## Background

Small and middle-sized metal shops still weld brackets and frames by hand, and welders are hard to find. They need a robotic welding cell with positioner: an arm guides a gas-shielded arc torch, and a positioner tilts and turns the work so that each seam lies well under the arc. We expect to sell 400 cells a year as a middle-priced product.

## Goals

- The arm carries 6 kg at its tool face, torch included, with the centre of mass up to 100 mm in front of that face.
- Its wrist reaches at least 1,300 mm from the arm's upright turning axis, over at least 300° of turn, and repeats within ±0.1 mm.
- The positioner carries 200 kg, with the centre of mass up to 100 mm above the table and 75 mm off its axis.
- It tilts the work at least 120° each way and turns it through a full circle, with half a turn in 3.5 s or less. Work that fits a 400 mm circle and stands 150 mm tall swings clear.
- The torch welds with 420 A at 60% duty. Wire of 1.0 and 1.2 mm runs evenly in every attitude of the arm, at 22 m/min or more.
- A torch that is knocked gives way by at least 25 mm at the nozzle, stops the cell, and returns to its place.

## Constraints

- The table is at least 450 mm across and at most 650 mm above the floor. Existing fixtures need M12 threads on a 100 mm grid.
- Wire comes on S 300 spools to ISO 544.
- A separate controller cabinet supplies 200 V three-phase motor power, 24 V, and 42 V for the torch.
- The cell weighs at most 550 kg without cabinet, wire and work. It is bolted to an uneven workshop floor.
- Spatter and fume are normal. People stay behind a fence while it works.
- Every axis must hold its load when the power fails.

## Design

### Loads at full stretch

The work weighs 1,962 N. Its centre may lie 225 mm above a tilt axis that runs 125 mm under the table's face, and 75 mm to one side. That asks 1,962 × √(0.225² + 0.075²) = 465 N m. The table's own 35 kg add 40 N m, so tilting needs about 505 N m. Cradle and table drive lie close to the axis and add little. Turning the table while it stands on edge needs 1,962 × 0.075 = 147 N m.

At the wrist, 6 kg lies 100 mm in front of a tool face that is itself 100 mm from the bend axis: 59 × 0.2 = 12 N m. At full stretch, estimated link masses and this load ask about 400 N m at the shoulder and 125 N m at the elbow.

### Two stands under the work

A cradle on a single stand would leave one side open. But the work alone would then bend the reducer's output face with 1,962 × (0.225 + 0.075) = 589 N m. I put a second stand at the other end. A self-aligning bearing floats there in a housing that is tightened where the shaft puts it, so the welded frame needs no line boring.

The octagonal table is 520 mm across its flats, with its top 560 mm above the floor. The stands are 568 mm apart, and the table's corners pass them by 5 mm. The tie beam lies low on the robot's side. Its nearest corner is 373 mm from the tilt axis, so work within a 400 mm circle may stand √(373² − 200²) − 125 = 190 mm tall. Tilt is 135° each way.

### An arm with its cable inside

Six axes put the torch at any angle. The links give 155 + 614 + √(640² + 200²) = 1,440 mm to the wrist centre. With the tool face pointing down, the wire's end is 552 mm below the wrist. At table height the wrist still reaches 1,324 mm out, and the table's far edge is at 1,220 mm.

A 16 mm torch cable outside the wrist, bent to ten times its diameter, would stand 160 mm off and catch the work. I lead it through 46 mm bores in the roll shaft and the tool flange. In the drawn pose it bends there to some 65 mm, four diameters; before release, a cable that lasts at this radius must be found, or the wrist lengthened.

### What each drive has in hand

All eight axes have servo motors with brakes and absolute encoders.

- **Turn:** 490 N m rated, 1,225 peak, through a hollow cycloidal reducer and a spur pair, 118:1. The motor runs at 4,540 rpm for 230°/s. Its 50 mm sealing land then moves at 12 m/s, so it must be hardened and ground, and it runs in an FKM seal.
- **Shoulder:** 600 N m against 400, at 121:1. Full speed at full stretch takes 400 × 3.49 = 1.4 kW from a 1.3 kW motor, which it gives only in short swings. The controller must hold longer ones under 1,300/400 = 3.25 rad/s, less the reducer's losses; that limit isn't set yet.
- **Elbow:** 205 N m against 125, at 108:1.
- **Roll and bend:** 17 and 16 N m against about 12 plus the wrist's own weight. The 4 N m left would hold 4 kg at the tool face, and the wrist is lighter. The motors run at about 5,700 rpm and the bend unit's input at 7,170 rpm. Both speeds need the suppliers' agreement.
- **Twist:** 10 N m, enough for 6 kg up to 170 mm off the axis.
- **Tilt and table:** 600 N m against 505, and 225 against 147, both at 70°/s.

The large reducers bring their own main bearings. A steel dog on the turret meets a buffered pin just past 170° each way.

### Taking play out of the wrist

Strain-wave units drive roll and bend. The roll axis ends in a spur pair, whose pinion is split and sprung with about 18 N m at the joint, just over the rated torque. The twist axis has a split gear, clamped once it is set. Its bevel pair keeps 0.03 mm of play. Divided by the 12 mm pitch radius and the last 7:1 stage, that is 0.03 mm at the wire, 92 mm off the axis.

### Pulling the wire

A feeder at the spool would have to push. With 360° of bends and a friction of 0.15, its force grows 2.6 times, and it changes as the arm moves. I put four driven rolls directly behind the neck, so that the wire in the long conduit only sees tension. The motor turns at 570 rpm. Gears of 18 and 27 teeth and rolls of 21.2 mm give 25 m/min. Two springs of 42 N/mm, pressed by 2.1 mm, load the rolls with 177 N, which grips the wire with about 70 N at a friction of 0.2.

### A torch that turns and yields

The cable must not twist with the torch, so it ends in a brass spindle on which the torch turns. A louvred contact band passes the current, O-rings seal the gas, and a slip ring takes the leads.

The neck's holder is sprung onto three balls and tips by 7°, which is 262 × sin 7° = 32 mm at the nozzle. Pushed straight back, it gives only 6 mm. Either way, at least one of three switches in series opens the stop circuit. The spring gives 264 N, so 10 to 20 N sideways at the nozzle trips it.

### Bringing 420 A back

If the current returned through the table's reducer, it would pit the bearings. A laminate disc, bushes and pins insulate the table. A copper ring under it runs on four 22 mm brushes: 420 A on 15.2 cm² is 28 A/cm².

### Making 400 a year

The links are hollow and curved, so they are sand castings with cores. Dies for metal of this size would not pay at 400 a year. Links that the shoulder lifts are aluminium A356, as is the turret. Base and cradle are cast iron, which the mass limit allows. Castings carry 2 mm of stock on machined faces, and draft.

Pedestal and stands are laser-cut S235 plate with sawn tube, welded. The pedestal's top is faced after welding, and its foot and the positioner's have four levelling screws each for the floor. Gears and their shafts are turned from 42CrMo4, and the teeth are hobbed. The torch's spindle and the seats of its neck are turned from brass, its body from aluminium. The torch's covers are moulded, because they must insulate and follow a curved body.

Motors, reducers, bearings, belts, bevels, seals, slip ring, brushes, connectors and toggle clamps are bought.

### Leads and hoses

Motor and signal leads rise through the turn axis, pass through the lower arm, and enter the elbow. Welding cable and gas hose rise with them, then run outside along the lower arm to the elbow. The positioner's moving leads pass through the idle shaft, and a loop outside the stand takes their twist.

### Assembly and service

Turret, turn drive and base are joined first and set on the pedestal's two pins. Shoulder drive, lower arm, elbow, fork and wrist follow, then the torch. The positioner is built apart: drive, cradle, idle shaft, table. Zero marks let the encoders be set again. Once a set screw is slackened, a 30° turn of a sleeve frees the neck. With the nozzle off, a 7 mm spanner changes the tip. Gear rooms have grease plugs.

### Check against the brief

- **6 kg at the tool face:** met on rated torque at every axis.
- **Reach and turn:** met, 1,440 mm and 340°.
- **±0.1 mm:** to be tested.
- **200 kg:** met on torque, 505 of 600 N m and 147 of 225 N m.
- **Tilt, turn and clearance:** met, 135° each way, 360° each way, and 190 mm of height.
- **Half a turn:** 180/70 = 2.6 s. For ramps 0.9 s is left, in which the spare 78 N m can bring 78 × 0.9/1.22 = 57 kg m² to speed, far more than turns here; met.
- **420 A at 60%:** to be tested. The braids past the knock seat carry 420/48 = 8.8 A/mm².
- **Wire:** 25 m/min, met. Both sizes share the rolls, but the fitted tip's 1.2 mm bore suits 1.0 mm wire; 1.2 mm wire needs a wider one, so a second tip, bored 1.4 mm, must come with each cell; it isn't in the model yet. Evenness is to be tested.
- **Knock:** 32 mm from the side, met; 6 mm head-on, missed. Before release, the neck holder's straight travel must grow from 6 to 25 mm, with a longer spring and housing, and a longer holder, whose sleeve would otherwise strike the torch's cover after 6 mm; the torch grows longer, and its braids, gas tube and liner must be worked out again. Stopping distance, return to place and false trips in fast swings are to be tested.
- **Table, grid, spool:** met, 520 mm across and 560 mm high, M12 on 100 mm, S 300.
- **Supply:** met for 200 V, 24 V and 42 V. The eight encoders also need 5 V and 1.2 A in all. It comes from the servo amplifiers in the cabinet, each of which feeds the encoder that it reads with 1.2/8 = 0.15 A.
- **Mass:** 478 kg as a sum of estimates; to be weighed.
- **Holding without power:** a brake on every axis; to be tested under load.
- **Uneven floor:** met; arm and positioner each stand on four levelling screws, which lift them by up to 20 and 25 mm. Without them, the positioner's foot would have to be packed with shims.
- **Spatter and fume:** to be tested.
- **Price:** not costed; it has to be before release. The moulds weigh on 400 a year.
- **Live wire:** wire on the spool is bare and carries welding voltage, so the fence matters. Before release, an insulating case must also close in the spool and its wire as far as the conduit; what it takes from the shoulder's backward swing has to be worked out. The model still has the neck holder with 6 mm of travel, and it lacks this case.

Weak spots:

- The spool stops the shoulder from swinging fully back; the controller needs a limit there.
- Work wider than the table can strike the stands. Buyers must be asked if they turn such work; the stands would then have to move apart.
- The clamps' handles pass the beam by about 14 mm.
- At its 20 N m peak the twist gear sees 560/(6.5 × 0.6 × 0.3) = 480 MPa at the tooth root, and its life is unproven. Root fatigue must be worked out before release, and the teeth widened if it fails.

design.py (build123d, millimetres) builds the pieces and their assembly, and ends with product, the parts list, where each made piece names the folder of its shop programs. Part 1 of 7:

FILE: design.py
"""Arc-welding cell: six-axis hollow-wrist arm, torch with its own wire drive, spool holder, tilt-and-turn positioner."""

import math
from bisect import bisect
from dataclasses import dataclass, replace
from functools import cache
from itertools import accumulate

from build123d import *


X, Y, Z = Vector(1, 0, 0), Vector(0, 1, 0), Vector(0, 0, 1)

# ---------------------------------------------------------------- axes and pose
# Each link has its own frame on its joint: x forward, y to the robot's left, z up.
MOUNT_Z = 130  # floor to the underside of the base
SHOULDER_X, SHOULDER_Z = 155, 450
ARM_LENGTH = 614
ROLL_Z = 200
WRIST_X = 640
FLANGE_X = 100
POSITIONER_Y, TILT_Z, TABLE_TOP = -960, 435, 125
SHOULDER_POSE, ELBOW_POSE, BEND_POSE = 4, -19, -82

BASE = Pos(0, 0, MOUNT_Z) * Rot(0, 0, -90)
TURRET = BASE
ARM = TURRET * Pos(SHOULDER_X, 0, SHOULDER_Z) * Rot(0, SHOULDER_POSE, 0)
ELBOW = ARM * Pos(0, 0, ARM_LENGTH) * Rot(0, -ELBOW_POSE, 0)
FORK = ELBOW * Pos(0, 0, ROLL_Z)
WRIST = FORK * Pos(WRIST_X, 0, 0) * Rot(0, -BEND_POSE, 0)
TORCH = WRIST * Pos(FLANGE_X, 0, 0)
STAND = CRADLE = Pos(0, POSITIONER_Y, TILT_Z)

STOCK = 2  # on the machined faces of castings
DRAFT = 1.5
LEAD = 0.5  # chamfer on seats, spigots and shaft ends
PLAY = 0.04  # off the diameter of a spigot that slips into its seat
TIGHT, VERY_TIGHT = 0.03, 0.07  # on the diameter of a press fit: ground or reamed, and turned
SEAT = 0.02  # the same at a rolling bearing
BONDED = 0.025  # the play of a bearing's ring that slips in with retaining compound

# Metric threads: pitch, tap drill, clearance hole, counterbore; M20 is the fine one
THREADS = {3: (0.5, 2.5, 3.4, 6.5), 4: (0.7, 3.3, 4.5, 8), 5: (0.8, 4.2, 5.5, 10), 6: (1, 5, 6.6, 11), 8: (1.25, 6.8, 9, 14),
           10: (1.5, 8.5, 11, 18), 12: (1.75, 10.2, 13.5, 20), 16: (2, 14, 18, 26), 20: (1.5, 18.5, 22, 33)}
POINT = math.tan(math.radians(20))  # height of a 140 degree drill point over its radius


# ---------------------------------------------------------------- sketches and features
def on(origin, normal):
    """The plane of a face whose normal points out of the metal."""
    return Plane(origin, x_dir=Y if abs(Vector(normal).X) > 0.9 else X, z_dir=normal)


def up(z, x=0, y=0):
    return on((x, y, z), Z)


def down(z, x=0, y=0):
    return on((x, y, z), -Z)


def circle_of(diameter, count, start=0):
    return at_angles(diameter, [start + 360 * k / count for k in range(count)])


def at_angles(diameter, angles):
    return [(diameter / 2 * math.cos(math.radians(a)), diameter / 2 * math.sin(math.radians(a))) for a in angles]


def corners_of(width, height):
    return [(i * width / 2, j * height / 2) for i, j in ((1, 1), (-1, 1), (-1, -1), (1, -1))]


def outline(*corners):
    """A face through corners (u, v) or (u, v, radius)."""
    runs = []
    for before, corner, after in zip(corners[-1:] + corners[:-1], corners, corners[1:] + corners[:1]):
        here, radius = Vector(*corner[:2]), corner[2] if len(corner) > 2 else 0
        a, b = ((Vector(*p[:2]) - here).normalized() for p in (before, after))
        half = math.radians(a.get_angle(b)) / 2
        reach = radius / math.tan(half)
        runs.append([here + a * reach, here + (a + b).normalized() * (radius / math.sin(half) - radius), here + b * reach] if radius else [here])
    edges = []
    for run, following in zip(runs, runs[1:] + runs[:1]):
        if len(run) == 3:
            edges.append(Edge.make_three_point_arc(*run))
        if (run[-1] - following[0]).length > 1e-6:
            edges.append(Edge.make_line(run[-1], following[0]))
    face = Face(Wire(edges))
    return face if face.normal_at().Z > 0 else -face


def rounded_rectangle(width, height, radius):
    if width == height == 2 * radius:
        return Face(Wire.make_circle(radius))
    return outline(*[(u, v, radius) for u, v in corners_of(width, height)])


def disc(diameter):
    return rounded_rectangle(diameter, diameter, diameter / 2)


def prism(face, plane, height, taper=0, mode=Mode.ADD):
    """Extrudes a sketch from a plane; with taper it narrows as it goes."""
    if taper:
        return loft([plane * face, plane.offset(height) * inset(face, abs(height) * math.tan(math.radians(taper)))], ruled=True, mode=mode)
    return extrude(plane * face, height, dir=plane.z_dir, mode=mode)


def inset(face, distance):
    smaller = Face(face.outer_wire().offset_2d(-distance))
    return smaller if smaller.normal_at().Z > 0 else -smaller


def block(x, y, z, mode=Mode.ADD):
    """A box between pairs of coordinates."""
    return add(Solid.make_box(x[1] - x[0], y[1] - y[0], z[1] - z[0], Plane((x[0], y[0], z[0]))), mode=mode)


def spun(profile):
    """The solid of a profile (radius, z) or (radius, z, corner radius) about the z axis."""
    return Solid.revolve(Plane.XZ * outline(*profile), 360, Axis.Z)


def turn(profile, plane=Plane.XY, mode=Mode.ADD):
    return revolve(plane * (Plane.XZ * outline(*profile)), Axis(plane.origin, plane.z_dir), mode=mode)


def stepped(start, outside, inside=(), chamfer=LEAD):
    """The profile of a turned piece. outside, inside: (diameter, z at which it ends) from z = start on; a third value is the diameter at that end."""
    def side(steps):
        points, z = [], start
        for d, end, *cone in steps:
            for p in ((d / 2, z), ((cone[0] if cone else d) / 2, end)):
                points += [p] * (not points or points[-1] != p)
            z = end
        return points
    points = side(outside) + side(inside or [(0, outside[-1][1])])[::-1]
    profile = []
    for before, here, after in zip(points[-1:] + points[:-1], points, points[1:] + points[:1]):
        a, b = Vector(*before) - Vector(*here), Vector(*after) - Vector(*here)
        size = min(chamfer, 0.35 * a.length, 0.35 * b.length)
        if here[0] > 0 and size >= 0.15 and a.cross(b).Z < 0 and abs(a.get_angle(b) - 90) < 1:
            profile += [(here[0] + v.X * size / v.length, here[1] + v.Y * size / v.length) for v in (a, b)]
        else:
            profile.append(here)
    return profile


@dataclass(frozen=True)
class Cut:
    """A machined feature, square to the face it starts from."""
    face: Plane

    def at(self, place):
        return replace(self, face=Plane(place * self.face.location))

    @property
    def places(self):
        return [self.face.location * Pos(*p) for p in self.points]

    def spread(self, solid):
        return [solid.moved(place) for place in self.places]


@dataclass(frozen=True)
class Bore(Cut):
    """Round steps (diameter, depth), widest first; a third value "fit" marks a seat with a lead-in. Metal up to above is cleared too."""
    steps: list
    above: float = STOCK + 1
    points: tuple = ((0, 0),)

    def solids(self):
        profile, top = [(0, self.above)], None
        for d, depth, *fit in self.steps:
            if fit:
                mouth = top or 0
                profile += [(d / 2 + LEAD, self.above)] * (top is None) + [(d / 2 + LEAD, mouth), (d / 2, mouth - LEAD)]
            else:
                profile.append((d / 2, self.above if top is None else top))
            profile.append((d / 2, top := -depth))
        return self.spread(spun(profile + [(0, top)]))


@dataclass(frozen=True)
class Pocket(Cut):
    width: float
    height: float
    radius: float
    depth: float
    above: float = STOCK + 1
    points: tuple = ((0, 0),)
    turns: tuple = (0,)  # about the face's origin

    @property
    def places(self):
        return [self.face.location * Rot(0, 0, angle) * Pos(*p) for angle in self.turns for p in self.points]

    def solids(self):
        return self.spread(Solid.extrude(Pos(0, 0, self.above) * rounded_rectangle(self.width, self.height, self.radius), -Z * (self.above + self.depth)))


@dataclass(frozen=True)
class Flat(Cut):
    """An open face, milled right across."""
    width: float
    height: float
    above: float = 8
    points: tuple = ((0, 0),)

    def solids(self):
        return self.spread(Solid.extrude(rounded_rectangle(self.width, self.height, 0), Z * self.above))


@dataclass(frozen=True)
class Holes(Cut):
    """Drilled holes. kind: "drill", "ream" or "tap"; sunk: a counterbore (diameter, height above the face); cone: the diameter of a countersink."""
    points: list
    d: float
    depth: float
    kind: str = "drill"
    through: bool = False
    sunk: tuple = ()
    above: float = 0
    point: float = POINT
    cone: float = 0

    @property
    def drill(self):
        return THREADS[self.d][1] if self.kind == "tap" else self.d

    @property
    def drilled(self):
        return self.depth + (2.5 * THREADS[self.d][0] if self.kind == "tap" and not self.through else 0)

    def solids(self):
        r, core = self.d / 2, self.drill / 2
        head = [(0, self.sunk[1]), (self.sunk[0] / 2, self.sunk[1]), (self.sunk[0] / 2, 0), (r, 0)] if self.sunk else [(0, self.above), (r, self.above)]
        if self.cone:
            head = [(0, self.above), (self.cone / 2 + self.above, self.above), (r, r - self.cone / 2)]
        foot = [(core, -self.depth), (core, -self.drilled)] if self.drilled > self.depth else []
        return self.spread(spun(head + [(r, -self.depth)] + foot + [(0, -self.drilled - (0 if self.through else core * self.point))]))

    def listed(self):
        """As the threads of a piece."""
        place = lambda p, z: list((self.face.location * Pos(*p, z)).position)
        return [{"male": False, "d": self.d, "pitch": THREADS[self.d][0], "from": place(p, 0), "to": place(p, -self.depth)} for p in self.points]


@dataclass(frozen=True)
class Screws(Cut):
    """A pattern of screws whose heads bear on face; grip is what they clamp."""
    points: list
    d: int
    length: float
    grip: float
    kind: str = "ISO4762"

    def clearance(self, sunk=0, depth=0):
        return Holes(self.face, self.points, THREADS[self.d][2], depth or self.grip, through=True, sunk=(THREADS[self.d][3], sunk) if sunk else ())

    def tapped(self, through=0):
        return Holes(self.face.offset(-self.grip), self.points, self.d, through or self.length - self.grip + 2 * THREADS[self.d][0], "tap", bool(through))

    @property
    def size(self):
        return f"{self.kind} M{self.d}x{self.length}"


@dataclass(frozen=True)
class Dowels(Cut):
    """Pins across a joint, in reamed holes on both sides: seated to depth behind face, and standing out into its mate."""
    points: list
    d: float
    length: float
    depth: float

    @property
    def places(self):
        return [self.face.location * Pos(*p, -self.depth) for p in self.points]

    def seats(self, through=0):
        return Holes(self.face, self.points, self.d, through or self.depth, "ream", bool(through))

    def mates(self, through=0):
        return Holes(Plane(self.face.location * Rot(180, 0, 0)), [(u, -v) for u, v in self.points], self.d, through or self.length - self.depth + 1, "ream", bool(through))

    @property
    def size(self):
        return f"ISO2338 {self.d}x{self.length}"


def zero_mark(point, normal):
    """A drilled dot. It lines up with the one on the next link at the joint's zero, from which the encoder's turns are counted again."""
    return Holes(on(point, normal), [(0, 0)], 3, 1.5, above=1, point=math.tan(math.radians(31)))


def cut(*features):
    """Takes machined features out of the piece that is being built."""
    for feature in features:
        add(feature.solids(), mode=Mode.SUBTRACT)


def fold(points, t, r):
    """The section of a sheet of thickness t that lies to the left of a line through points, bent square with the inner radius r."""
    ways = [(Vector(*b) - Vector(*a)).normalized() for a, b in zip(points, points[1:])]
    right, left = [], []
    for p, a, b in zip(points, ways[:1] + ways, ways + ways[-1:]):
        turning = a.cross(b).Z
        q = Vector(*p) + Z.cross(a + b if turning else a) * t
        right.append((*p, r + t * (turning > 0) if turning else 0))
        left.append((q.X, q.Y, r + t * (turning < 0) if turning else 0))
    return outline(*right, *left[::-1])


def pierce(plane, points, shape, depth):
    """Holes of one shape, from a face into the metal."""
    for p in points:
        prism(Pos(*p) * shape, plane, -depth, mode=Mode.SUBTRACT)


def turned(profile, *features):
    with BuildPart() as piece:
        turn(profile)
        cut(*features)
    return piece.part


def gear_outline(module, teeth, backlash):
    """Involute teeth of 20 degrees, with the middle of a gap on the x axis."""
    pitch = module * teeth / 2
    base, root, tip = pitch * math.cos(math.radians(20)), pitch - 1.25 * module, pitch + module
    involute = lambda r: math.tan(a := math.acos(min(base / r, 1))) - a
    half = lambda r: (math.pi * module / 2 - backlash) / (2 * pitch) + involute(pitch) - involute(r)
    radii = [max(base, root), (max(base, root) + tip) / 2, tip]
    spot = lambda r, a: Vector(r * math.cos(a), r * math.sin(a))
    edges, step = [], 2 * math.pi / teeth
    for k in range(teeth):
        middle = (k + 0.5) * step
        rising, falling = ([spot(r, middle + way * half(r)) for r in radii] for way in (-1, 1))
        feet = [spot(root, middle - half(root)), spot(root, middle + half(root)), spot(root, middle + step - half(root))]
        edges += [Edge.make_three_point_arc(*rising), Edge.make_three_point_arc(rising[-1], spot(tip, middle), falling[-1]),
                  Edge.make_three_point_arc(*falling[::-1]), Edge.make_three_point_arc(feet[1], spot(root, middle + step / 2), feet[2])]
        if base > root:
            edges += [Edge.make_line(feet[0], rising[0]), Edge.make_line(falling[0], feet[1])]
    return Face(Wire(edges))


@dataclass(frozen=True)
class Teeth:
    module: float
    count: int
    start: float
    end: float

    @property
    def backlash(self):
        return 0.04 + 0.03 * self.module

    @property
    def radius(self):
        return self.module * self.count / 2

    @property
    def tip(self):
        return self.module * (self.count + 2)

    @property
    def slack(self):
        """The angle from the middle of its play to where only an oil film is left on one flank."""
        return math.degrees((self.backlash - 0.005) / self.radius)

    def cut(self):
        """Cuts the gaps into the blank that is being built."""
        gaps = disc(self.tip + 2) - gear_outline(self.module, self.count, self.backlash)
        prism(gaps, up(self.start), self.end - self.start, mode=Mode.SUBTRACT)


def meshing(first, second, bearing):
    """The turn that sets the second gear's teeth into the gaps of the first, when it lies at that bearing from it."""
    return Rot(0, 0, bearing + 180 + bearing * first.count / second.count + 180 / second.count)


# ---------------------------------------------------------------- lofted bodies
def section(x, y0, y1, z0, z1, n, mid, slope, side):
    """The outline across X at x: y0 to y1 wide at height mid, z0 to z1 high. n: 2 an ellipse, 3 full, 6 nearly square; (above, below) if they differ. Both halves lean in from mid by slope, the draft."""
    y, half, edges = (y0 + y1) / 2, (y1 - y0) / 2, []
    for high, power in zip((z1 - mid, z0 - mid), n if isinstance(n, tuple) else (n, n)):
        if abs(high) < 1e-6:
            edges.append(Edge.make_line((x, y1, mid), (x, y0, mid)))
            continue
        lean = min(slope * abs(high), 0.6 * half)
        turns = [k * math.pi / 400 for k in range(401)]
        rise = [abs(math.sin(t)) ** (2 / power) if 0 < k < 400 else 0 for k, t in enumerate(turns)]
        fine = [Vector(x, y + (half - lean * r) * math.copysign(abs(math.cos(t)) ** (2 / power), math.cos(t)), mid + high * r) for t, r in zip(turns, rise)]
        run = [0, *accumulate((b - a).length for a, b in zip(fine, fine[1:]))]
        spots = [(bisect(run, s := run[-1] * k / 12) - 1, s) for k in range(1, 12)]
        points = [fine[0], *(fine[i] + (fine[i + 1] - fine[i]) * ((s - run[i]) / (run[i + 1] - run[i])) for i, s in spots), fine[-1]]
        ways = [Vector(0, -lean, way * high).normalized() * (run[-1] / 12) for way in (1, -1)]
        edges.append(Edge.make_spline(points, ways, parameters=list(range(13)), scale=False))
    return Wire([edges[side < 0], Edge.make_line((x, y0, mid), (x, y1, mid))] if side else edges)


def rounded(s, depth, how):
    """Rows that close the end s over depth: a "dome", a barrel about "y" or "z" (which narrows at its tip, for draft), or "flat" with an edge of that radius."""
    x, y0, y1, z0, z1, n, mid = s
    y, out = (y0 + y1) / 2, []
    for f in (0.12, 0.2, 0.3, 0.4, 0.5, 0.6, 0.7, 0.8, 0.87, 0.93, 0.97, 0.99, 1):
        fy, fz = {"dome": (f, f), "y": (1, f), "z": (f, 1 - (1 - f) ** 4 * 1.3), "flat": (1, 1)}[how]
        edge = abs(depth) * (1 - f) * (how == "flat")
        out.append((x + depth * (1 - math.sqrt(1 - f * f)), y + (y0 - y) * fy + edge, y + (y1 - y) * fy - edge, mid + (z0 - mid) * fz + edge, mid + (z1 - mid) * fz - edge, n, mid))
    return out


def even(rows):
    """Rows at even steps, on curves that pass through the given ones and never overshoot them: a loft through uneven sections bulges."""
    flat = [(*r[:5], *(r[5] if isinstance(r[5], tuple) else (r[5], r[5])), r[6]) for r in rows]
    steps = [math.hypot(b[0] - a[0], max(abs(v - u) for u, v in zip(a[1:5], b[1:5]))) for a, b in zip(flat, flat[1:])]
    rates = [[(v - u) / h for u, v in zip(a, b)] for a, b, h in zip(flat, flat[1:], steps)]
    slopes = [rates[0], *([2 * p * q / (p + q) if p * q > 0 else 0 for p, q in zip(a, b)] for a, b in zip(rates, rates[1:])), rates[-1]]
    out, count = [], min(max(round(sum(steps) / 15), 20), 40)
    for i in range(count):
        s, k = i * sum(steps) / (count - 1), 0
        while k < len(steps) - 1 and s > steps[k]:
            s, k = s - steps[k], k + 1
        t, h = s / steps[k], steps[k]
        r = [(1 + 2 * t) * (1 - t) ** 2 * a + t * (1 - t) ** 2 * h * p + t * t * (3 - 2 * t) * b + t * t * (t - 1) * h * q for a, b, p, q in zip(flat[k], flat[k + 1], slopes[k], slopes[k + 1])]
        out.append((*r[:5], (r[5], r[6]), r[7]))
    return out


def laid(rows, wall, start, end, past):
    rows = [(*r[:5], r[5] if len(r) > 5 else 2.5, r[6] if len(r) > 6 else (r[3] + r[4]) / 2) for r in rows]
    if wall:
        slope = lambda k, i: (rows[min(k + 1, len(rows) - 1)][i] - rows[max(k - 1, 0)][i]) / (rows[min(k + 1, len(rows) - 1)][0] - rows[max(k - 1, 0)][0])
        rows = [(r[0], *(r[i] + wall * math.hypot(1, slope(k, i)) * (1 if i % 2 else -1) for i in range(1, 5)), *r[5:]) for k, r in enumerate(rows)]
    for way, how in ((1, start), (-1, end)):
        first, rest = (rows[0], rows[1:]) if way > 0 else (rows[-1], rows[-2::-1])
        first = (first[0] + way * (wall if how else -past * bool(wall)), *first[1:])
        rows = ((rounded(first, way * max(how[0] - wall, 1), how[1]) if how else [first]) + rest)[::way]
    return even(rows)


def body(rows, wall=0.0, start=None, end=None, side=0, past=1.0, draft=1.5, at=Plane.XY):
    """A smooth solid along X through rows (x, y0, y1, z0, z1, n, mid); n and mid may be left off; mid = z0 (a flat bottom) is for solid bodies with square or dome ends only.
    start, end: (depth, "dome", "y", "z" or "flat") closes that end inside the first or last x, round or with an edge radius, and the next row lies further in than depth; None cuts it square and leaves it open.
    With wall: the room inside, which runs past an open end. side: 1 or -1 gives only what lies above or below mid; a room then reaches 1 past it, so that a half shell is the one less the other. at: where X, Y and Z lie."""
    rows = [(*r[:6], r[6] - side * bool(wall)) for r in laid(rows, wall, start, end, past)]
    near = [(rows[max(k - 1, 0)], rows[min(k + 1, len(rows) - 1)]) for k in range(len(rows))]
    steep = [min(math.hypot(1, max(abs(b[1] - a[1]), abs(b[2] - a[2])) / (b[0] - a[0])), 4) for a, b in near]
    return Solid.make_loft([at * section(*r, math.tan(math.radians(draft)) * s, side) for r, s in zip(rows, steep)])


# ---------------------------------------------------------------- bought drive units; their sizes are those of their frames
@dataclass(frozen=True)
class Motor:
    """An AC servo motor with brake and absolute encoder. Its flange is at z = 0 and its shaft points to +z."""
    frame: int
    pilot: int
    pilot_height: float
    bolt_circle: int
    screw: int
    flange: int
    shaft: int
    shaft_length: int
    stator: int
    brake: int
    encoder: int
    plug: int
    grams: int
    bolts: int = 4
    angled: bool = False

    @property
    def length(self):
        return self.stator + self.brake + self.encoder

    @property
    def across(self):
        """Over the flange's corners."""
        return round(self.bolt_circle + 2.3 * self.screw)

    @property
    def plugs(self):
        """Where the power and the encoder cable leave: straight out, or sideways from angled plugs."""
        seats = (0.5 * self.frame, 0.16 * self.frame - self.stator), (0.4 * self.frame, self.encoder / 2 - self.length)
        return [on((x + self.plug / 2, 6, z), Y) if self.angled else on((x + self.plug, 0, z), X) for x, z in seats]

    def screws(self, length):
        return Screws(down(-self.flange), circle_of(self.bolt_circle, self.bolts, 45), self.screw, length, self.flange)


MOTOR_130 = Motor(130, 110, 4, 145, 8, 12, 19, 40, 104, 38, 30, 32, 8200)
MOTOR_100 = Motor(100, 95, 3, 115, 6, 10, 19, 40, 76, 26, 26, 24, 4400)
MOTOR_60 = Motor(60, 50, 3, 70, 5, 6, 14, 24, 58, 24, 22, 10, 1400)
MOTOR_40 = Motor(40, 30, 2.5, 46, 4, 5, 8, 15, 56, 26, 22, 8, 700, bolts=2, angled=True)
SHAFT_COLLAR = 6  # the shoulder of a 19 mm shaft stands this far from the flange
KEY, KEY_TOP, SHAFT_FLAT = 6, 12, 0.5
DRAW_THREAD = Holes(up(MOTOR_130.shaft_length), [(0, 0)], 6, 19, "tap")


@dataclass(frozen=True)
class Reducer:
    """A two-stage cycloidal reducer with its own main bearings. The carrier's face is at z = 0 and the motor lies toward +z."""
    outside: int
    pilot: int
    nose: int
    carrier: int
    length: int
    flange: tuple
    case_circle: int
    case_screw: int
    case_count: int
    output_circle: int
    output_screw: int
    crank_circle: int
    motor_z: int
    bore: int = 0

    def case_screws(self, length):
        """From the output side, into the housing behind the flange."""
        return Screws(down(self.flange[0]), circle_of(self.case_circle, self.case_count, 180 / self.case_count), self.case_screw, length, self.flange[1] - self.flange[0])

    def output_screws(self, length, grip):
        return Screws(down(-grip), circle_of(self.output_circle, 8, 22.5), self.output_screw, length, grip)

    def dowels(self, length=24):
        """They clock the driven link on the carrier, and share its torque with the screws."""
        return Dowels(down(0), at_angles(self.output_circle, (90, 270)), self.output_screw, length, 12)

    def output_seat(self):
        return Bore(up(SPIGOT), [(self.carrier, SPIGOT, "fit")])


SPIGOT = 4  # how far a carrier enters the link that it drives
OUTPUT_RING, OUTPUT_RECESS = 30, (34, 1.5)  # an O-ring in that link shuts the grease in at the carrier's centre bore
HOLLOW = Reducer(222, 182, 182, 160, 68, (30, 50), 204, 8, 8, 130, 10, 114, 118, bore=46)  # 490 N m, turn and table axes
LARGE = Reducer(183, 156, 152, 132, 70, (24, 44), 170, 8, 12, 104, 10, 70, 112)  # 600 N m, shoulder and tilt axes
SMALL = Reducer(133, 113, 110, 94, 62, (22, 40), 123, 5, 12, 72, 8, 50, 104)  # 245 N m, elbow
HOLLOW_RATIO, LARGE_RATIO, SMALL_RATIO = 32.54, 121, 108
CENTRE_TEETH, PINION_TEETH = Teeth(2, 80, 70, 85), Teeth(2, 22, 31, 49)
PINION_OFFSET = CENTRE_TEETH.radius + PINION_TEETH.radius
INPUT_HUB, INPUT_SEAL = 35, (35, 52, 7)
PINION_SEAL = (50, 62, 7)  # the pinion's teeth pass it, so it is pressed home before the motor goes in
CENTRE_BEARING, CENTRE_BEARING_Z = (60, 78, 10), 88
TUBE_SEAL, TUBE_SEAL_Z, TUBE_END = (50, 65, 8), 99, 112
HOLLOW_CASE_SCREWS = HOLLOW.case_screws(35)
OFFSET_MOTOR = down(HOLLOW.motor_z, -PINION_OFFSET).location


def grease_ports(depth, *faces):
    """Inlet and vent of a gear room: M8 for a nipple or a plug, and the way on to the gears."""
    return [hole for face in faces for hole in ([Holes(face, [(0, 0)], 8, depth, "tap", True)] if depth < 25 else [Holes(face, [(0, 0)], 8, 14, "tap"), Holes(face, [(0, 0)], 6, depth, through=True)])]


def coaxial_motor(unit):
    return down(unit.motor_z).location


def motor_seat(motor, face, seal, last):
    """In the motor's frame: its face, pilot, the seal of the input hub and the way on to the gears."""
    return Bore(down(0), [(face, 0), (motor.pilot, 5, "fit"), (seal[1], SHAFT_COLLAR + 1 + seal[2], "fit"), last])


def hollow_seats(motor, screws):
    """In the frame of a hollow reducer: all that is machined in the housing which carries its case and its motor."""
    face = HOLLOW.flange[1]
    steps = [(HOLLOW.outside + 14, 0), (HOLLOW.pilot, HOLLOW.length + 1 - face, "fit"), (CENTRE_TEETH.tip + 6, CENTRE_TEETH.end + 2 - face),
             (CENTRE_BEARING[1] - SEAT, CENTRE_BEARING_Z + CENTRE_BEARING[2] - face, "fit"), (TUBE_SEAL[1], TUBE_SEAL_Z + TUBE_SEAL[2] - face, "fit"), (TUBE_SEAL[0] + 4, TUBE_END + 6 - face)]
    seat = motor_seat(motor, motor.across + 2, PINION_SEAL, (PINION_SEAL[0] + 4, PINION_TEETH.end + 1))
    return [Bore(down(face), steps), HOLLOW_CASE_SCREWS.tapped(), replace(seat, above=6).at(OFFSET_MOTOR), screws.tapped().at(OFFSET_MOTOR)]


def coaxial_seats(unit, case_screws, motor, screws, faces, above):
    """The same for a reducer with its motor in line; faces: the diameters that are faced on both sides."""
    seat = motor_seat(motor, faces[1], INPUT_SEAL, (INPUT_HUB + 5, unit.motor_z - unit.length))
    return [Bore(down(unit.flange[1]), [(faces[0], 0), (unit.pilot, unit.length + 1 - unit.flange[1], "fit")], above[0]), case_screws.tapped(),
            replace(seat, above=above[1]).at(coaxial_motor(unit)), screws.tapped().at(coaxial_motor(unit))]


# ---------------------------------------------------------------- base
FOOT, FOOT_HEIGHT, FOOT_PITCH = 300, 22, 260
BARREL, BASE_HEIGHT = 296, 170
BASE_WALL, BASE_DECK = 8, 18
BOX_BACK, BOX_WIDTH, BOX_HEIGHT = -240, 212, 130  # connector box
PANEL, PANEL_WINDOW, PANEL_PLATE = on((BOX_BACK, 0, 66), -X), (170, 90), 4
STOP_FACE, STOP_BOSS = up(BOX_HEIGHT - STOCK, -170), 38  # the turret's dog meets a buffer on a pin just past the end of the range
STOP_PIN, STOP_DEPTH, STOP_HEIGHT, STOP_BUFFER = 22, 30, 44, 32
TURN_UNIT = Pos(0, 0, BASE_HEIGHT - SPIGOT)
BASE_BOLTS = Screws(up(FOOT_HEIGHT), corners_of(FOOT_PITCH, FOOT_PITCH), 16, 40, FOOT_HEIGHT)
BASE_DOWELS = Dowels(up(0), [(136, -96), (136, 96)], 12, 30, 15)  # a round pin and a diamond pin
BASE_MARK = zero_mark((0, BARREL / 2 - 3.5, 150), Y)
TURN_OUTPUT_SCREWS = HOLLOW.output_screws(30, BASE_DECK - SPIGOT).at(TURN_UNIT)
PANEL_SCREWS = Screws(PANEL.offset(PANEL_PLATE), corners_of(184, 102) + [(0, 51), (0, -51)], 5, 12, PANEL_PLATE)
DECK_CLAMP_HOLES = Holes(up(BASE_HEIGHT), circle_of(230, 4), 6.6, 20, through=True)  # clamp holes hold a casting on the mill
FOOT_CLAMP_HOLES = Holes(up(FOOT_HEIGHT + STOCK), corners_of(190, 276), 6.6, FOOT_HEIGHT + 2 * STOCK, through=True)
BASE_CUTS = [
    Flat(down(0, (BOX_BACK + FOOT / 2) / 2), FOOT / 2 - BOX_BACK + 20, FOOT + 20),
    Bore(TURN_OUTPUT_SCREWS.face, [(HOLLOW.carrier, 0)]),
    TURN_OUTPUT_SCREWS.clearance(),
    Bore(up(BASE_HEIGHT), [(HOLLOW.nose + 20, 0), (HOLLOW.carrier, SPIGOT, "fit"), (60, BASE_DECK + STOCK)]),
    Holes(down(0), BASE_BOLTS.points, THREADS[16][2], FOOT_HEIGHT, through=True), replace(BASE_BOLTS.clearance(depth=STOCK), sunk=(32, 5)),
    HOLLOW.dowels().mates(through=TURN_OUTPUT_SCREWS.grip).at(TURN_UNIT), BASE_DOWELS.mates(through=FOOT_HEIGHT + STOCK),
    Bore(STOP_FACE, [(STOP_BUFFER + 2, 0), (STOP_PIN, STOP_DEPTH, "fit"), (9, STOP_BOSS + 1)]),
]


def box_outline(wall, back):
    half = BOX_WIDTH / 2 - wall
    return outline((0, half, 10), (back, half, 10), (back, -half, 10), (0, -half, 10))


@cache
def base_shell():
    r, pad = BARREL / 2, HOLLOW.nose / 2 + 2
    with BuildPart() as base:
        prism(rounded_rectangle(FOOT + 2, FOOT + 2, 22), up(-STOCK), FOOT_HEIGHT + 2 * STOCK, DRAFT)
        turn([(0, -STOCK), (r, -STOCK), (r - 4, BASE_HEIGHT - 4, 10), (pad + 6, BASE_HEIGHT - 4), (pad, BASE_HEIGHT + STOCK), (0, BASE_HEIGHT + STOCK)])
        prism(box_outline(-2, BOX_BACK - 14), up(-STOCK), BOX_HEIGHT + STOCK, DRAFT)
    return base.part


@cache
def base_cores():
    inside, deck = BARREL / 2 - BASE_WALL, BASE_HEIGHT - BASE_DECK
    with BuildPart() as core:
        turn([(0, -30), (inside - 1, -30), (inside, -STOCK), (inside - 4, deck + 4, 8), (HOLLOW.carrier / 2 + 2, deck + 4), (HOLLOW.carrier / 2 - 4, deck - STOCK), (0, deck - STOCK)])
        prism(box_outline(BASE_WALL, BOX_BACK + 15), up(-STOCK), BOX_HEIGHT - BASE_WALL, DRAFT)
        turn([(0, -STOP_BOSS), (22, -STOP_BOSS, 4), (24, 0), (0, 0)], STOP_FACE, Mode.SUBTRACT)
        prism(rounded_rectangle(12, BOX_WIDTH, 0), STOP_FACE, 6 - STOP_BOSS, mode=Mode.SUBTRACT)
        prism(rounded_rectangle(*PANEL_WINDOW, 12), PANEL, -24)
        block((BOX_BACK - 30, BOX_BACK), (-BOX_WIDTH / 2 - 8, BOX_WIDTH / 2 + 8), (-STOCK, BOX_HEIGHT + 6))
    return (core.part,)


def make_base():
    with BuildPart() as base:
        add(base_shell())
        add(list(base_cores()), mode=Mode.SUBTRACT)
        cut(*BASE_CUTS, DECK_CLAMP_HOLES, FOOT_CLAMP_HOLES, PANEL_SCREWS.tapped(), BASE_MARK)
    return base.part


# ---------------------------------------------------------------- turret
SKIRT, SKIRT_Z, TURRET_DECK = 320, 178, 276
ARM_FACE = -78  # y of the lower arm's inner face
SHOULDER_HUB, SHOULDER_POCKET, SHOULDER_CROWN = 206, 172, 108
COLLAR_Y = ARM_FACE + 5  # the casting reaches over the reducer's flange
SHOULDER_UNIT = on((SHOULDER_X, ARM_FACE - SPIGOT, SHOULDER_Z), Y).location
TURN_MOTOR = TURN_UNIT * OFFSET_MOTOR
SHOULDER_MOTOR = SHOULDER_UNIT * coaxial_motor(LARGE)
MOTOR_130_SCREWS, MOTOR_100_SCREWS = MOTOR_130.screws(25), MOTOR_100.screws(20)
SHOULDER_CASE_SCREWS = LARGE.case_screws(35)
UPRIGHT = Plane((0, 0, 0), x_dir=Z, z_dir=Y)
# z, back and front in x, right and left in y, fullness, parting
# The upright sweeps up from the skirt's rim in one slope, and its cowl lies round the shoulder motor
TURRET_ROWS = [(z, x0, x1, y0, y1, n, 0) for z, x0, x1, y0, y1, n in [
    (236, -50, 146, -66, 146, (2.2, 2.6)), (262, -22, 160, -66, 153, (2.4, 2.8)), (295, 14, 186, -64, 150, (2.9, 3)), (340, 36, 224, -62, 138, (3.8, 3.4)), (390, 44, 252, -62, 116, (4.6, 4)),
    (SHOULDER_Z, SHOULDER_X - SHOULDER_CROWN, SHOULDER_X + SHOULDER_CROWN, -62, 88, (5, 4.5)), (491, 55, 255, -62, 68, (5, 4.5)), (526, 78, 232, -62, 52, (4.6, 4.5)), (546, 105, 205, -61, 43, (4, 4)),
    (555, 129, 181, -57, 37, (3.2, 3.2)), (SHOULDER_Z + SHOULDER_CROWN, 149, 161, -40, 24, (2.4, 2.4))]]
TURRET_ROOM = [(266, 46, 142, -50, 124, 2.6, 0), (292, 36, 168, -52, 136, 2.9, 0), (320, 42, 194, -51, 131, 3.3, 0), (350, 51, 216, -49, 121, 3.8, 0)]
BRACKET_FACE, BRACKET_PLATE, BRACKET_BEND = on((-190, 0, 258), -X), 8, 12
SPOOL_SCREWS = Screws(BRACKET_FACE.offset(BRACKET_PLATE), corners_of(32, 24), 8, 20, BRACKET_PLATE)
DOG, DOG_FACE = (25, 30, -74, 26), on((SKIRT / 2 - 12, 0, 207), X)
DOG_SCREWS = Screws(DOG_FACE.offset(DOG[1]), [(0, -15), (0, 15)], 10, 45, DOG[1])
TURRET_MARKS = [zero_mark((0, SKIRT / 2, SKIRT_Z + 10), Y), zero_mark((SHOULDER_X + SHOULDER_HUB / 2 - 2.3, COLLAR_Y + 7, SHOULDER_Z), X)]
TURRET_CLAMP_HOLES = Holes(down(240), at_angles(270, (-136, -112, 112, 136)), 6.6, 28, through=True, above=2)
TURRET_PORTS = [*grease_ports(22, up(TURRET_DECK - 4, -28, 70), up(TURRET_DECK - 4, -28, -70)),
                *grease_ports(59, *[on(Vector(SHOULDER_X, -6, SHOULDER_Z) + way * (SHOULDER_CROWN + 1), way) for way in (X, Z)])]
TURRET_CUTS = [
    *[c.at(TURN_UNIT) for c in hollow_seats(MOTOR_130, MOTOR_130_SCREWS)],
    *[c.at(SHOULDER_UNIT) for c in coaxial_seats(LARGE, SHOULDER_CASE_SCREWS, MOTOR_130, MOTOR_130_SCREWS, (LARGE.outside + 5, SHOULDER_POCKET - 4), (36, STOCK + 1))],
    TURRET_CLAMP_HOLES,
    Flat(BRACKET_FACE, 110, 70),
    SPOOL_SCREWS.tapped(),
    Pocket(DOG_FACE, DOG[0] + 0.1, 76, 5.5, 0, 14, [(0, -5)]), DOG_SCREWS.tapped(),
]


def hub_profile(diameter, low, high, edge):
    """A boss about the pull of its pattern, widest at the parting."""
    r, lean = diameter / 2, math.tan(math.radians(2))
    return [(0, low), (r + low * lean, low, edge), (r, 0), (r - high * lean, high, edge), (0, high)]


def hollow_profile(diameter, floor, mouth, radius=8, draft=2):
    """A cast or moulded pocket that widens toward its mouth."""
    return [(0, floor), (diameter / 2, floor, radius), (diameter / 2 + abs(mouth - floor) * math.tan(math.radians(draft)), mouth), (0, mouth)]


def reducer_room(unit):
    """In the reducer's frame: the cast pocket under its seat."""
    r, back, floor = unit.pilot / 2 - STOCK - 1, unit.length + 1 - STOCK, SPIGOT - ARM_FACE - 1
    return [(0, 0), (r + 2, 0), (r, back, 3), (r - 14, back), (r - 24, floor, 6), (0, floor)]


@cache
def turret_shell():
    r, hub = SKIRT / 2, on((SHOULDER_X, 0, SHOULDER_Z), Y)
    motor_z, seat_y = TURN_MOTOR.position.Z, ARM_FACE - SPIGOT + LARGE.flange[1]
    with BuildPart() as turret:
        turn([(0, SKIRT_Z + 8), (r - 8, SKIRT_Z, 3), (r, SKIRT_Z + 1, 3), (r, 250, 16), (60, TURRET_DECK - 2), (0, TURRET_DECK + 4)])
        turn([(0, 228), (82, 232, 6), (82, motor_z + STOCK), (0, motor_z + 5)], up(0, -PINION_OFFSET))
        add(body([(BRACKET_FACE.origin.X - 4, 234, 282, -38, 38, 5, 0), (-150, 232, 283, -46, 46, 5, 0)], draft=3, at=Plane.XZ) & wedge(BRACKET_FACE, 120))
        add(body(TURRET_ROWS, at=UPRIGHT, draft=2))
        turn(hub_profile(SHOULDER_HUB, COLLAR_Y, 10, 3), hub)
        turn(hollow_profile(LARGE.outside - 1, STOCK - seat_y, 90, 1), on((SHOULDER_X, 0, SHOULDER_Z), -Y), Mode.SUBTRACT)
        turn(hollow_profile(SHOULDER_POCKET, SHOULDER_MOTOR.position.Y + STOCK, 160, 3), hub, Mode.SUBTRACT)
        turn(reducer_room(LARGE), Plane(SHOULDER_UNIT), Mode.SUBTRACT)
    return turret.part


def wedge(face, size, pull=Y, rise=STOCK + 1):
    """All that lies behind a face square to the parting, with its stock and draft."""
    lean = size * math.tan(math.radians(DRAFT))
    profile = outline((0, rise), (size, rise - lean), (size, -600), (-size, -600), (-size, rise - lean))
    across = Plane(face.origin, x_dir=pull, z_dir=pull.cross(face.z_dir))
    return Solid.extrude(across.offset(-400) * profile, across.z_dir * 800)


@cache
def turret_cores():
    r, face, boss = SKIRT / 2 - 8, TURN_UNIT.position.Z + HOLLOW.flange[1] - STOCK, HOLLOW.outside / 2 + 4
    seat, gears = HOLLOW.pilot / 2 - 3, CENTRE_TEETH.tip / 2
    with BuildPart() as skirt:
        turn([(0, SKIRT_Z - 44), (r - 4, SKIRT_Z - 36), (r - 2, 243, 8), (boss + 2, 250, 8), (boss, face), (seat, face), (seat, face + 19), (gears, face + 19), (gears, face + 37),
              (24, face + 37), (24, TURRET_DECK + 50), (0, TURRET_DECK + 52)])
        block((boss + 5, r + 4), (-24, 24), (SKIRT_Z + 3, 256), Mode.SUBTRACT)
        wall = Pos(-PINION_OFFSET) * spun([(0, 227), (34, 227, 4), (36, 256), (0, 256)])  # round the pinion's room, which reaches into the skirt
        add(wall - Solid.make_cylinder(boss - 2, TURRET_DECK), mode=Mode.SUBTRACT)
    with BuildPart() as leg:
        add(body(TURRET_ROOM, at=UPRIGHT, start=(8, "flat"), end=(8, "flat")))
        prism(rounded_rectangle(76, 40, 18), on((112, 0, 312), -Y), 100, DRAFT)
    return skirt.part, leg.part


def make_turret():
    with BuildPart() as turret:
        add(turret_shell())
        add(list(turret_cores()), mode=Mode.SUBTRACT)
        cut(*TURRET_CUTS, *TURRET_PORTS, *TURRET_MARKS)
    return turret.part


# ---------------------------------------------------------------- lower arm
ARM_PARTING, ARM_FLOOR, ARM_BACK = -112, -100, -149
# z, back and front in x, outside and inside in y, fullness, parting
ARM_ROWS = [(z, x0, x1, y0, y1, n, ARM_PARTING) for z, x0, x1, y0, y1, n in [
    (-100, -100, 100, -138, -84, 4), (20, -99, 99, -138, -84, 4), (110, -66, 82, -141, -85, 3.6), (200, -42, 70, -143, -87, 3.2), (320, -30, 68, -144, -88, 3.2),
    (440, -34, 64, -143, -87, 3.2), (530, -56, 66, -141, -85, 3.6), (600, -77, 77, -138, -84, 4), (692, -78, 78, -138, -84, 4)]]
ARM_ROOM = [(z, x0, x1, y0, y1, n, -116) for z, x0, x1, y0, y1, n in [
    (30, -44, 44, -130, -104, 3), (110, -54, 68, -133, -98, 3.2), (200, -34, 62, -135, -95, 3.2), (320, -22, 60, -136, -96, 3.2),
    (440, -26, 56, -135, -95, 3.2), (530, -42, 52, -133, -98, 3.2), (594, -32, 32, -130, -104, 3)]]  # the cables' way
ARM_HUBS = [(0, LARGE, 124, 147), (ARM_LENGTH, SMALL, 96, 122)]  # z, reducer, pocket, rim
WINDOW_FACE = on((18, ARM_BACK, 365), -Y)
WINDOW, WINDOW_PAD, SHELF_SHEET = (40, 130), (70, 180), 4
STAY_FACE, STAY_SHEET = on((74, ARM_PARTING, 290), X), 3
STAY_SCREW = Screws(STAY_FACE.offset(STAY_SHEET), [(0, 0)], 5, 10, STAY_SHEET, "ISO7380")


def arm_unit(z):
    return on((0, ARM_FACE - SPIGOT, z), Y).location


SHOULDER_OUTPUT_SCREWS = LARGE.output_screws(35, ARM_FACE - SPIGOT - ARM_FLOOR).at(arm_unit(0))
ELBOW_OUTPUT_SCREWS = SMALL.output_screws(30, ARM_FACE - SPIGOT - ARM_FLOOR).at(arm_unit(ARM_LENGTH))
CAP_SCREWS = [Screws(on((0, ARM_BACK - 2, z), -Y), circle_of((pocket + rim) / 2, 6), 4, 10, 2, "ISO7380") for z, _, pocket, rim in ARM_HUBS]
SHELF_SCREWS = Screws(WINDOW_FACE.offset(SHELF_SHEET), corners_of(52, 110) + [(0, 77), (0, -77)], 5, 12, SHELF_SHEET, "ISO7380")
ARM_CUTS = [
    *[Bore(on((0, ARM_FACE, z), Y), [(rim + 6, 0), (unit.carrier, SPIGOT, "fit"), (OUTPUT_RECESS[0], SPIGOT + OUTPUT_RECESS[1])], 5) for z, unit, _, rim in ARM_HUBS],
    *[Bore(on((0, ARM_BACK, z), -Y), [(rim + 6, 0), (pocket, ARM_FLOOR - ARM_BACK)]) for z, _, pocket, rim in ARM_HUBS],
    Pocket(WINDOW_FACE, WINDOW_PAD[0] + 6, WINDOW_PAD[1] + 6, 27, 0),
]
ARM_CLAMP_HOLES = Holes(on((0, ARM_FACE, 0), Y), [(-61, 61), (61, 61), (-49, -ARM_LENGTH - 49), (49, -ARM_LENGTH - 49)], 6.6, ARM_FACE - ARM_BACK, through=True)  # hold the casting on the router
ARM_HOLES = [SHOULDER_OUTPUT_SCREWS.clearance(), ELBOW_OUTPUT_SCREWS.clearance(), *[s.tapped() for s in (*CAP_SCREWS, SHELF_SCREWS, STAY_SCREW)],
             *[unit.dowels().mates(through=SHOULDER_OUTPUT_SCREWS.grip).at(arm_unit(z)) for z, unit, _, _ in ARM_HUBS], zero_mark((98, -100, 0), X), zero_mark((-77, -100, ARM_LENGTH), -X)]


@cache
def lower_arm_shell():
    with BuildPart() as arm:
        add(body(ARM_ROWS, start=(100, "z"), end=(78, "z"), draft=2, at=UPRIGHT))
        for z, _, _, rim in ARM_HUBS:
            turn(hub_profile(rim + 2, ARM_BACK - STOCK - ARM_PARTING, ARM_FACE + STOCK - ARM_PARTING, 1.5), on((0, ARM_PARTING, z), Y))
        for x, z in ARM_CLAMP_HOLES.points[2:]:
            turn(hub_profile(15, -26, 26, 1), on((x, ARM_PARTING, -z), Y))
        prism(rounded_rectangle(*WINDOW_PAD, 24), WINDOW_FACE.offset(-22), 22 + STOCK, DRAFT)
        add(Solid.make_cylinder(9, 16, STAY_FACE.offset(-14)) & wedge(STAY_FACE, 12, Y, 0))
    return arm.part


@cache
def lower_arm_cores():
    with BuildPart() as core:
        add(body(ARM_ROOM, at=UPRIGHT))
        for z, _, pocket, _ in ARM_HUBS:
            r, floor = pocket / 2, STOCK - ARM_FLOOR
            turn([(0, floor), (r - STOCK, floor, 3), (r - STOCK - 1.5, 180), (0, 180)], on((0, 0, z), -Y))
        prism(rounded_rectangle(*WINDOW, 16), WINDOW_FACE.offset(-26), 56, DRAFT)
    return (core.part,)


def make_lower_arm():
    with BuildPart() as arm:
        add(lower_arm_shell())
        add(list(lower_arm_cores()), mode=Mode.SUBTRACT)
        cut(ARM_CLAMP_HOLES, *ARM_CUTS, *ARM_HOLES)
    return arm.part


# ---------------------------------------------------------------- elbow casing
CASING_FRONT, CASING_BACK, CASING_FRONT_WALL = 200, -26, 20
ELBOW_HUB, ELBOW_HUB_HALF = 166, 61
# x, bottom and top in z, half the width, fullness, parting
CASING_ROWS = [(x, z0, z1, -w, w, n, 0) for x, z0, z1, w, n in [
    (CASING_BACK - 5, 30, 240, 52, 6), (30, 0, 246, 54, 5), (90, 26, 256, 59, 4), (150, 60, 266, 66, 3.4), (CASING_FRONT + 5, 68, 270, 69, 3.2)]]
CASING_ROOM = [(x, z0, z1, -w, w, n, 0) for x, z0, z1, w, n in [
    (CASING_BACK + 12, 50, 234, 45, 6), (30, 30, 239, 47, 5), (90, 36, 249, 52, 4), (150, 68, 259, 59, 3.4), (CASING_FRONT - CASING_FRONT_WALL - STOCK, 75, 261, 60, 3.2)]]
ELBOW_UNIT = arm_unit(0)
ELBOW_MOTOR = ELBOW_UNIT * coaxial_motor(SMALL)
ELBOW_CASE_SCREWS = SMALL.case_screws(30)
ROLL_TEETH, ROLL_PINION_TEETH, SCISSOR_TEETH = Teeth(1.5, 64, 14, 27), Teeth(1.5, 40, 14, 21), Teeth(1.5, 40, 21, 26)
GEARHEAD_Z = ROLL_Z - ROLL_TEETH.radius - ROLL_PINION_TEETH.radius
ROLL_AXIS = on((CASING_FRONT, 0, ROLL_Z), X).location  # z along the roll axis, y up
GEARHEAD = on((CASING_FRONT, 0, GEARHEAD_Z), X).location
WAVE_CASE, WAVE_FLANGE, WAVE_OUTPUT, WAVE_CIRCLE = 62, 78, 48, 70  # strain-wave unit of size 17
GEARHEAD_RATIO, BEND_RATIO = 50, 100
GEARHEAD_SCREWS = Screws(up(6), circle_of(WAVE_CIRCLE, 6), 4, 14, 6)
HOUSING_FLANGE = 34
HOUSING_SCREWS = Screws(up(HOUSING_FLANGE), at_angles(119, (0, 60, 120, 180)) + [(u, v - ROLL_Z + GEARHEAD_Z) for u, v in at_angles(94, (-30, -150))], 6, 45, HOUSING_FLANGE)
HOUSING_DOWELS = Holes(up(0), at_angles(119, (-22, -158)), 6, 9, "ream")
SHAFT_SEAL = (52, 68, 8)
BACK_FACE = on((CASING_BACK, 0, 160), -X)
BACK_WINDOW = (64, 118)
BACK_SCREWS = Screws(BACK_FACE.offset(3), corners_of(80, 116) + [(40, 0), (-40, 0)], 5, 10, 3)
SIDE_FACES = [on((98, way * 71, 166), Y * way) for way in (-1, 1)]
SIDE_PAD, SIDE_WINDOW = 116, 88
SIDE_SCREWS = [Screws(face.offset(2), [(u, v) for a, b in corners_of(102, 56) for u, v in ((a, b), (b, a))], 4, 10, 2, "ISO7380") for face in SIDE_FACES]
CASING_PORTS = grease_ports(55, *[on(way * (ELBOW_HUB / 2 + 1) - Y * 10, way) for way in (-X, -Z)])
CASING_MARK = zero_mark((2 - ELBOW_HUB / 2, -48, 0), -X)
CASING_CUTS = [
    *[c.at(ELBOW_UNIT) for c in coaxial_seats(SMALL, ELBOW_CASE_SCREWS, MOTOR_100, MOTOR_100_SCREWS, (SMALL.outside + 5, 134), (24, STOCK + 1))],
    *[Flat(face, SIDE_PAD + 4, SIDE_PAD + 4, 3) for face in SIDE_FACES], *[s.tapped() for s in SIDE_SCREWS],
    Flat(on((CASING_FRONT, 0, 169), X), 150, 214),
    Bore(up(0), [(SHAFT_SEAL[1], SHAFT_SEAL[2], "fit"), (SHAFT_SEAL[0] + 4, CASING_FRONT_WALL + 4)], 0.1).at(ROLL_AXIS),
    Bore(up(0), [(WAVE_CASE, CASING_FRONT_WALL + 4, "fit")], 0.1).at(GEARHEAD),
    GEARHEAD_SCREWS.tapped().at(GEARHEAD), HOUSING_SCREWS.tapped().at(ROLL_AXIS), HOUSING_DOWELS.at(ROLL_AXIS),
    Flat(BACK_FACE.shift_origin((CASING_BACK, 0, 165)), 170, 166),
    Pocket(BACK_FACE, 62, 26, 6.5, 13, 0.1, [(0, 57)]),  # lets a straight key reach the roll motor's lower screws
    BACK_SCREWS.tapped(),
]

@cache
def elbow_casing_shell():
    hub = on((0, 0, 0), Y)
    with BuildPart() as casing:
        add(body(CASING_ROWS, draft=2, at=Plane.XZ) & wedge(on((CASING_FRONT, 0, 0), X), 100) & wedge(BACK_FACE, 100))
        turn(hub_profile(ELBOW_HUB, -ELBOW_HUB_HALF, ELBOW_HUB_HALF, 6), hub)
        for face in SIDE_FACES:
            prism(rounded_rectangle(SIDE_PAD + 2, SIDE_PAD + 2, 30), face.offset(-30), 30 + STOCK, 2)
        turn(hollow_profile(136, ELBOW_MOTOR.position.Y + STOCK, 90, 1), hub, Mode.SUBTRACT)
        turn(hollow_profile(SMALL.outside - 1, SPIGOT - ARM_FACE - SMALL.flange[1] + STOCK, 90, 1), on((0, 0, 0), -Y), Mode.SUBTRACT)
        turn(reducer_room(SMALL), Plane(ELBOW_UNIT), Mode.SUBTRACT)
    return casing.part


@cache
def elbow_casing_cores():
    with BuildPart() as core:
        add(body(CASING_ROOM, at=Plane.XZ))
        prism(disc(ELBOW_HUB - 4), on((0, -80, 0), Y), 160, mode=Mode.SUBTRACT)
        low, high = BACK_FACE.origin.Z - BACK_WINDOW[1] / 2, BACK_FACE.origin.Z + BACK_WINDOW[1] / 2
        add(body([(x, low, high, -BACK_WINDOW[0] / 2, BACK_WINDOW[0] / 2, 5, 0) for x in (CASING_BACK - 45, CASING_BACK + 20)], draft=2, at=Plane.XZ) & wedge(BACK_FACE.offset(35), 100))
        for face in SIDE_FACES:
            prism(rounded_rectangle(SIDE_WINDOW + 2, SIDE_WINDOW + 2, 18), face.offset(-34), 58, DRAFT)
        for place in (ROLL_AXIS, GEARHEAD):
            turn([(0, -28), (25, -28), (25, 32), (0, 36)], Plane(place))
    return (core.part,)


def make_elbow_casing():
    with BuildPart() as casing:
        add(elbow_casing_shell())
        add(list(elbow_casing_cores()), mode=Mode.SUBTRACT)
        cut(*CASING_CUTS, *CASING_PORTS, CASING_MARK)
    return casing.part


# ---------------------------------------------------------------- roll drive, along z from the casing's front
PASSAGE = 46  # clear bore of roll shaft and flange
HOUSING_END, HOUSING_PARTING, GEAR_ROOM = 86, 31, 29
TAPER_BEARING, TAPER_Z, FRONT_SEAL = (60, 85, 17), (30, 73), (72, 85, 8)
LOCKNUT, LOCKNUT_Z = (55, 75, 11), 2
FORK_BACK, FORK_WALL, FORK_CIRCLE = 288, 304, 59
ROLL_END = FORK_BACK + SPIGOT - CASING_FRONT
FORK_SCREWS = Screws(up(FORK_WALL - CASING_FRONT), circle_of(FORK_CIRCLE, 8, 22.5), 6, 25, FORK_WALL - FORK_BACK - SPIGOT)
FORK_DOWEL = Dowels(up(ROLL_END), at_angles(FORK_CIRCLE, [90]), 5, 12, 6)
PINION_SCREWS = Screws(up(24), circle_of(22, 6), 4, 20, 12)
ROLL_KEY = Pocket(on((TAPER_BEARING[0] / 2, 0, 22), X), KEY, 12, KEY / 2, 3.5, 0.5)
ROLL_MOTOR_Z, GEARHEAD_BACK = -40, -28
ROLL_MOTOR = GEARHEAD * Pos(0, 0, ROLL_MOTOR_Z)
ROLL_MOTOR_SCREWS = MOTOR_60.screws(14)
MOTOR_FLANGE_SCREWS = Screws(down(GEARHEAD_BACK - 4), circle_of(38, 4, 45), 4, 10, 4)
GEARHEAD_OUTPUT = down(PINION_SCREWS.face.origin.Z - PINION_SCREWS.grip).location
HOUSING_PORTS = grease_ports(17.5, on((0, 69, 18), Y)) + grease_ports(15, on((0, GEARHEAD_Z - ROLL_Z - 55, 18), -Y))
HOUSING_MARK = zero_mark((51.5, 0, HOUSING_END - 8), X)
HOUSING_CUTS = [
    Flat(down(0, 0, -32), 150, 214),
    Bore(down(0), [(ROLL_TEETH.tip + 5, GEAR_ROOM), (TAPER_BEARING[1] - SEAT, TAPER_Z[0] + TAPER_BEARING[2], "fit"), (78, TAPER_Z[1] - TAPER_BEARING[2] + 1)], 0.1),
    Bore(down(0, 0, GEARHEAD_Z - ROLL_Z), [(WAVE_FLANGE + 4, GEAR_ROOM)], 0.1),
    replace(HOUSING_DOWELS, face=down(0), points=[(u, -v) for u, v in HOUSING_DOWELS.points], d=6 + PLAY + 0.01),
    Flat(up(HOUSING_END), 112, 112),
    Bore(up(HOUSING_END), [(TAPER_BEARING[1] - SEAT, HOUSING_END - TAPER_Z[1] + TAPER_BEARING[2], "fit")], 0.1),
    replace(HOUSING_SCREWS.clearance(), sunk=(11, 4)),
]


def egg(upper, lower):
    """The outline round the roll gear and its pinion."""
    apart = ROLL_Z - GEARHEAD_Z
    across, drop = math.sqrt(1 - ((upper - lower) / apart) ** 2), (upper - lower) / apart
    a, b = Vector(upper * across, -upper * drop), Vector(lower * across, -apart - lower * drop)
    c, d = Vector(-b.X, b.Y), Vector(-a.X, a.Y)
    return Face(Wire([Edge.make_three_point_arc(a, (0, upper), d), Edge.make_line(d, c), Edge.make_three_point_arc(c, (0, -apart - lower), b), Edge.make_line(b, a)]))


@cache
def roll_housing_shell():
    top = HOUSING_FLANGE + STOCK
    with BuildPart() as housing:
        loft([Pos(0, 0, z) * egg(68 - less, 54 - less) for z, less in ((-STOCK, 0.6), (HOUSING_PARTING, 0), (top, 0.2))], ruled=True)
        turn([(0, top - 1), (53, top - 1), (51, HOUSING_END + STOCK), (0, HOUSING_END + STOCK)])
        prism(egg(ROLL_TEETH.tip / 2, WAVE_FLANGE / 2 - 0.5), up(-STOCK), GEAR_ROOM, DRAFT, Mode.SUBTRACT)
        turn(hollow_profile(70, HOUSING_PARTING + 3, HOUSING_END + STOCK, 3), mode=Mode.SUBTRACT)
    return housing.part


def make_roll_housing():
    with BuildPart() as housing:
        add(roll_housing_shell())
        cut(*HOUSING_CUTS, *HOUSING_PORTS, HOUSING_MARK)
    return housing.part


ROLL_THREAD = (LOCKNUT[0], 2, 1, 12)  # M55 x 2, from and to
ROLL_SHAFT = stepped(-12, [(SHAFT_SEAL[0], 1), (LOCKNUT[0], 12), (SHAFT_SEAL[0], 15), (TAPER_BEARING[0] - PLAY, TAPER_Z[0]), (TAPER_BEARING[0] + SEAT, TAPER_Z[1]), (FRONT_SEAL[0] - PLAY, ROLL_END)],
                     [(PASSAGE, ROLL_END)])
ROLL_SHAFT_CUTS = [FORK_SCREWS.tapped(), FORK_DOWEL.seats(), ROLL_KEY]
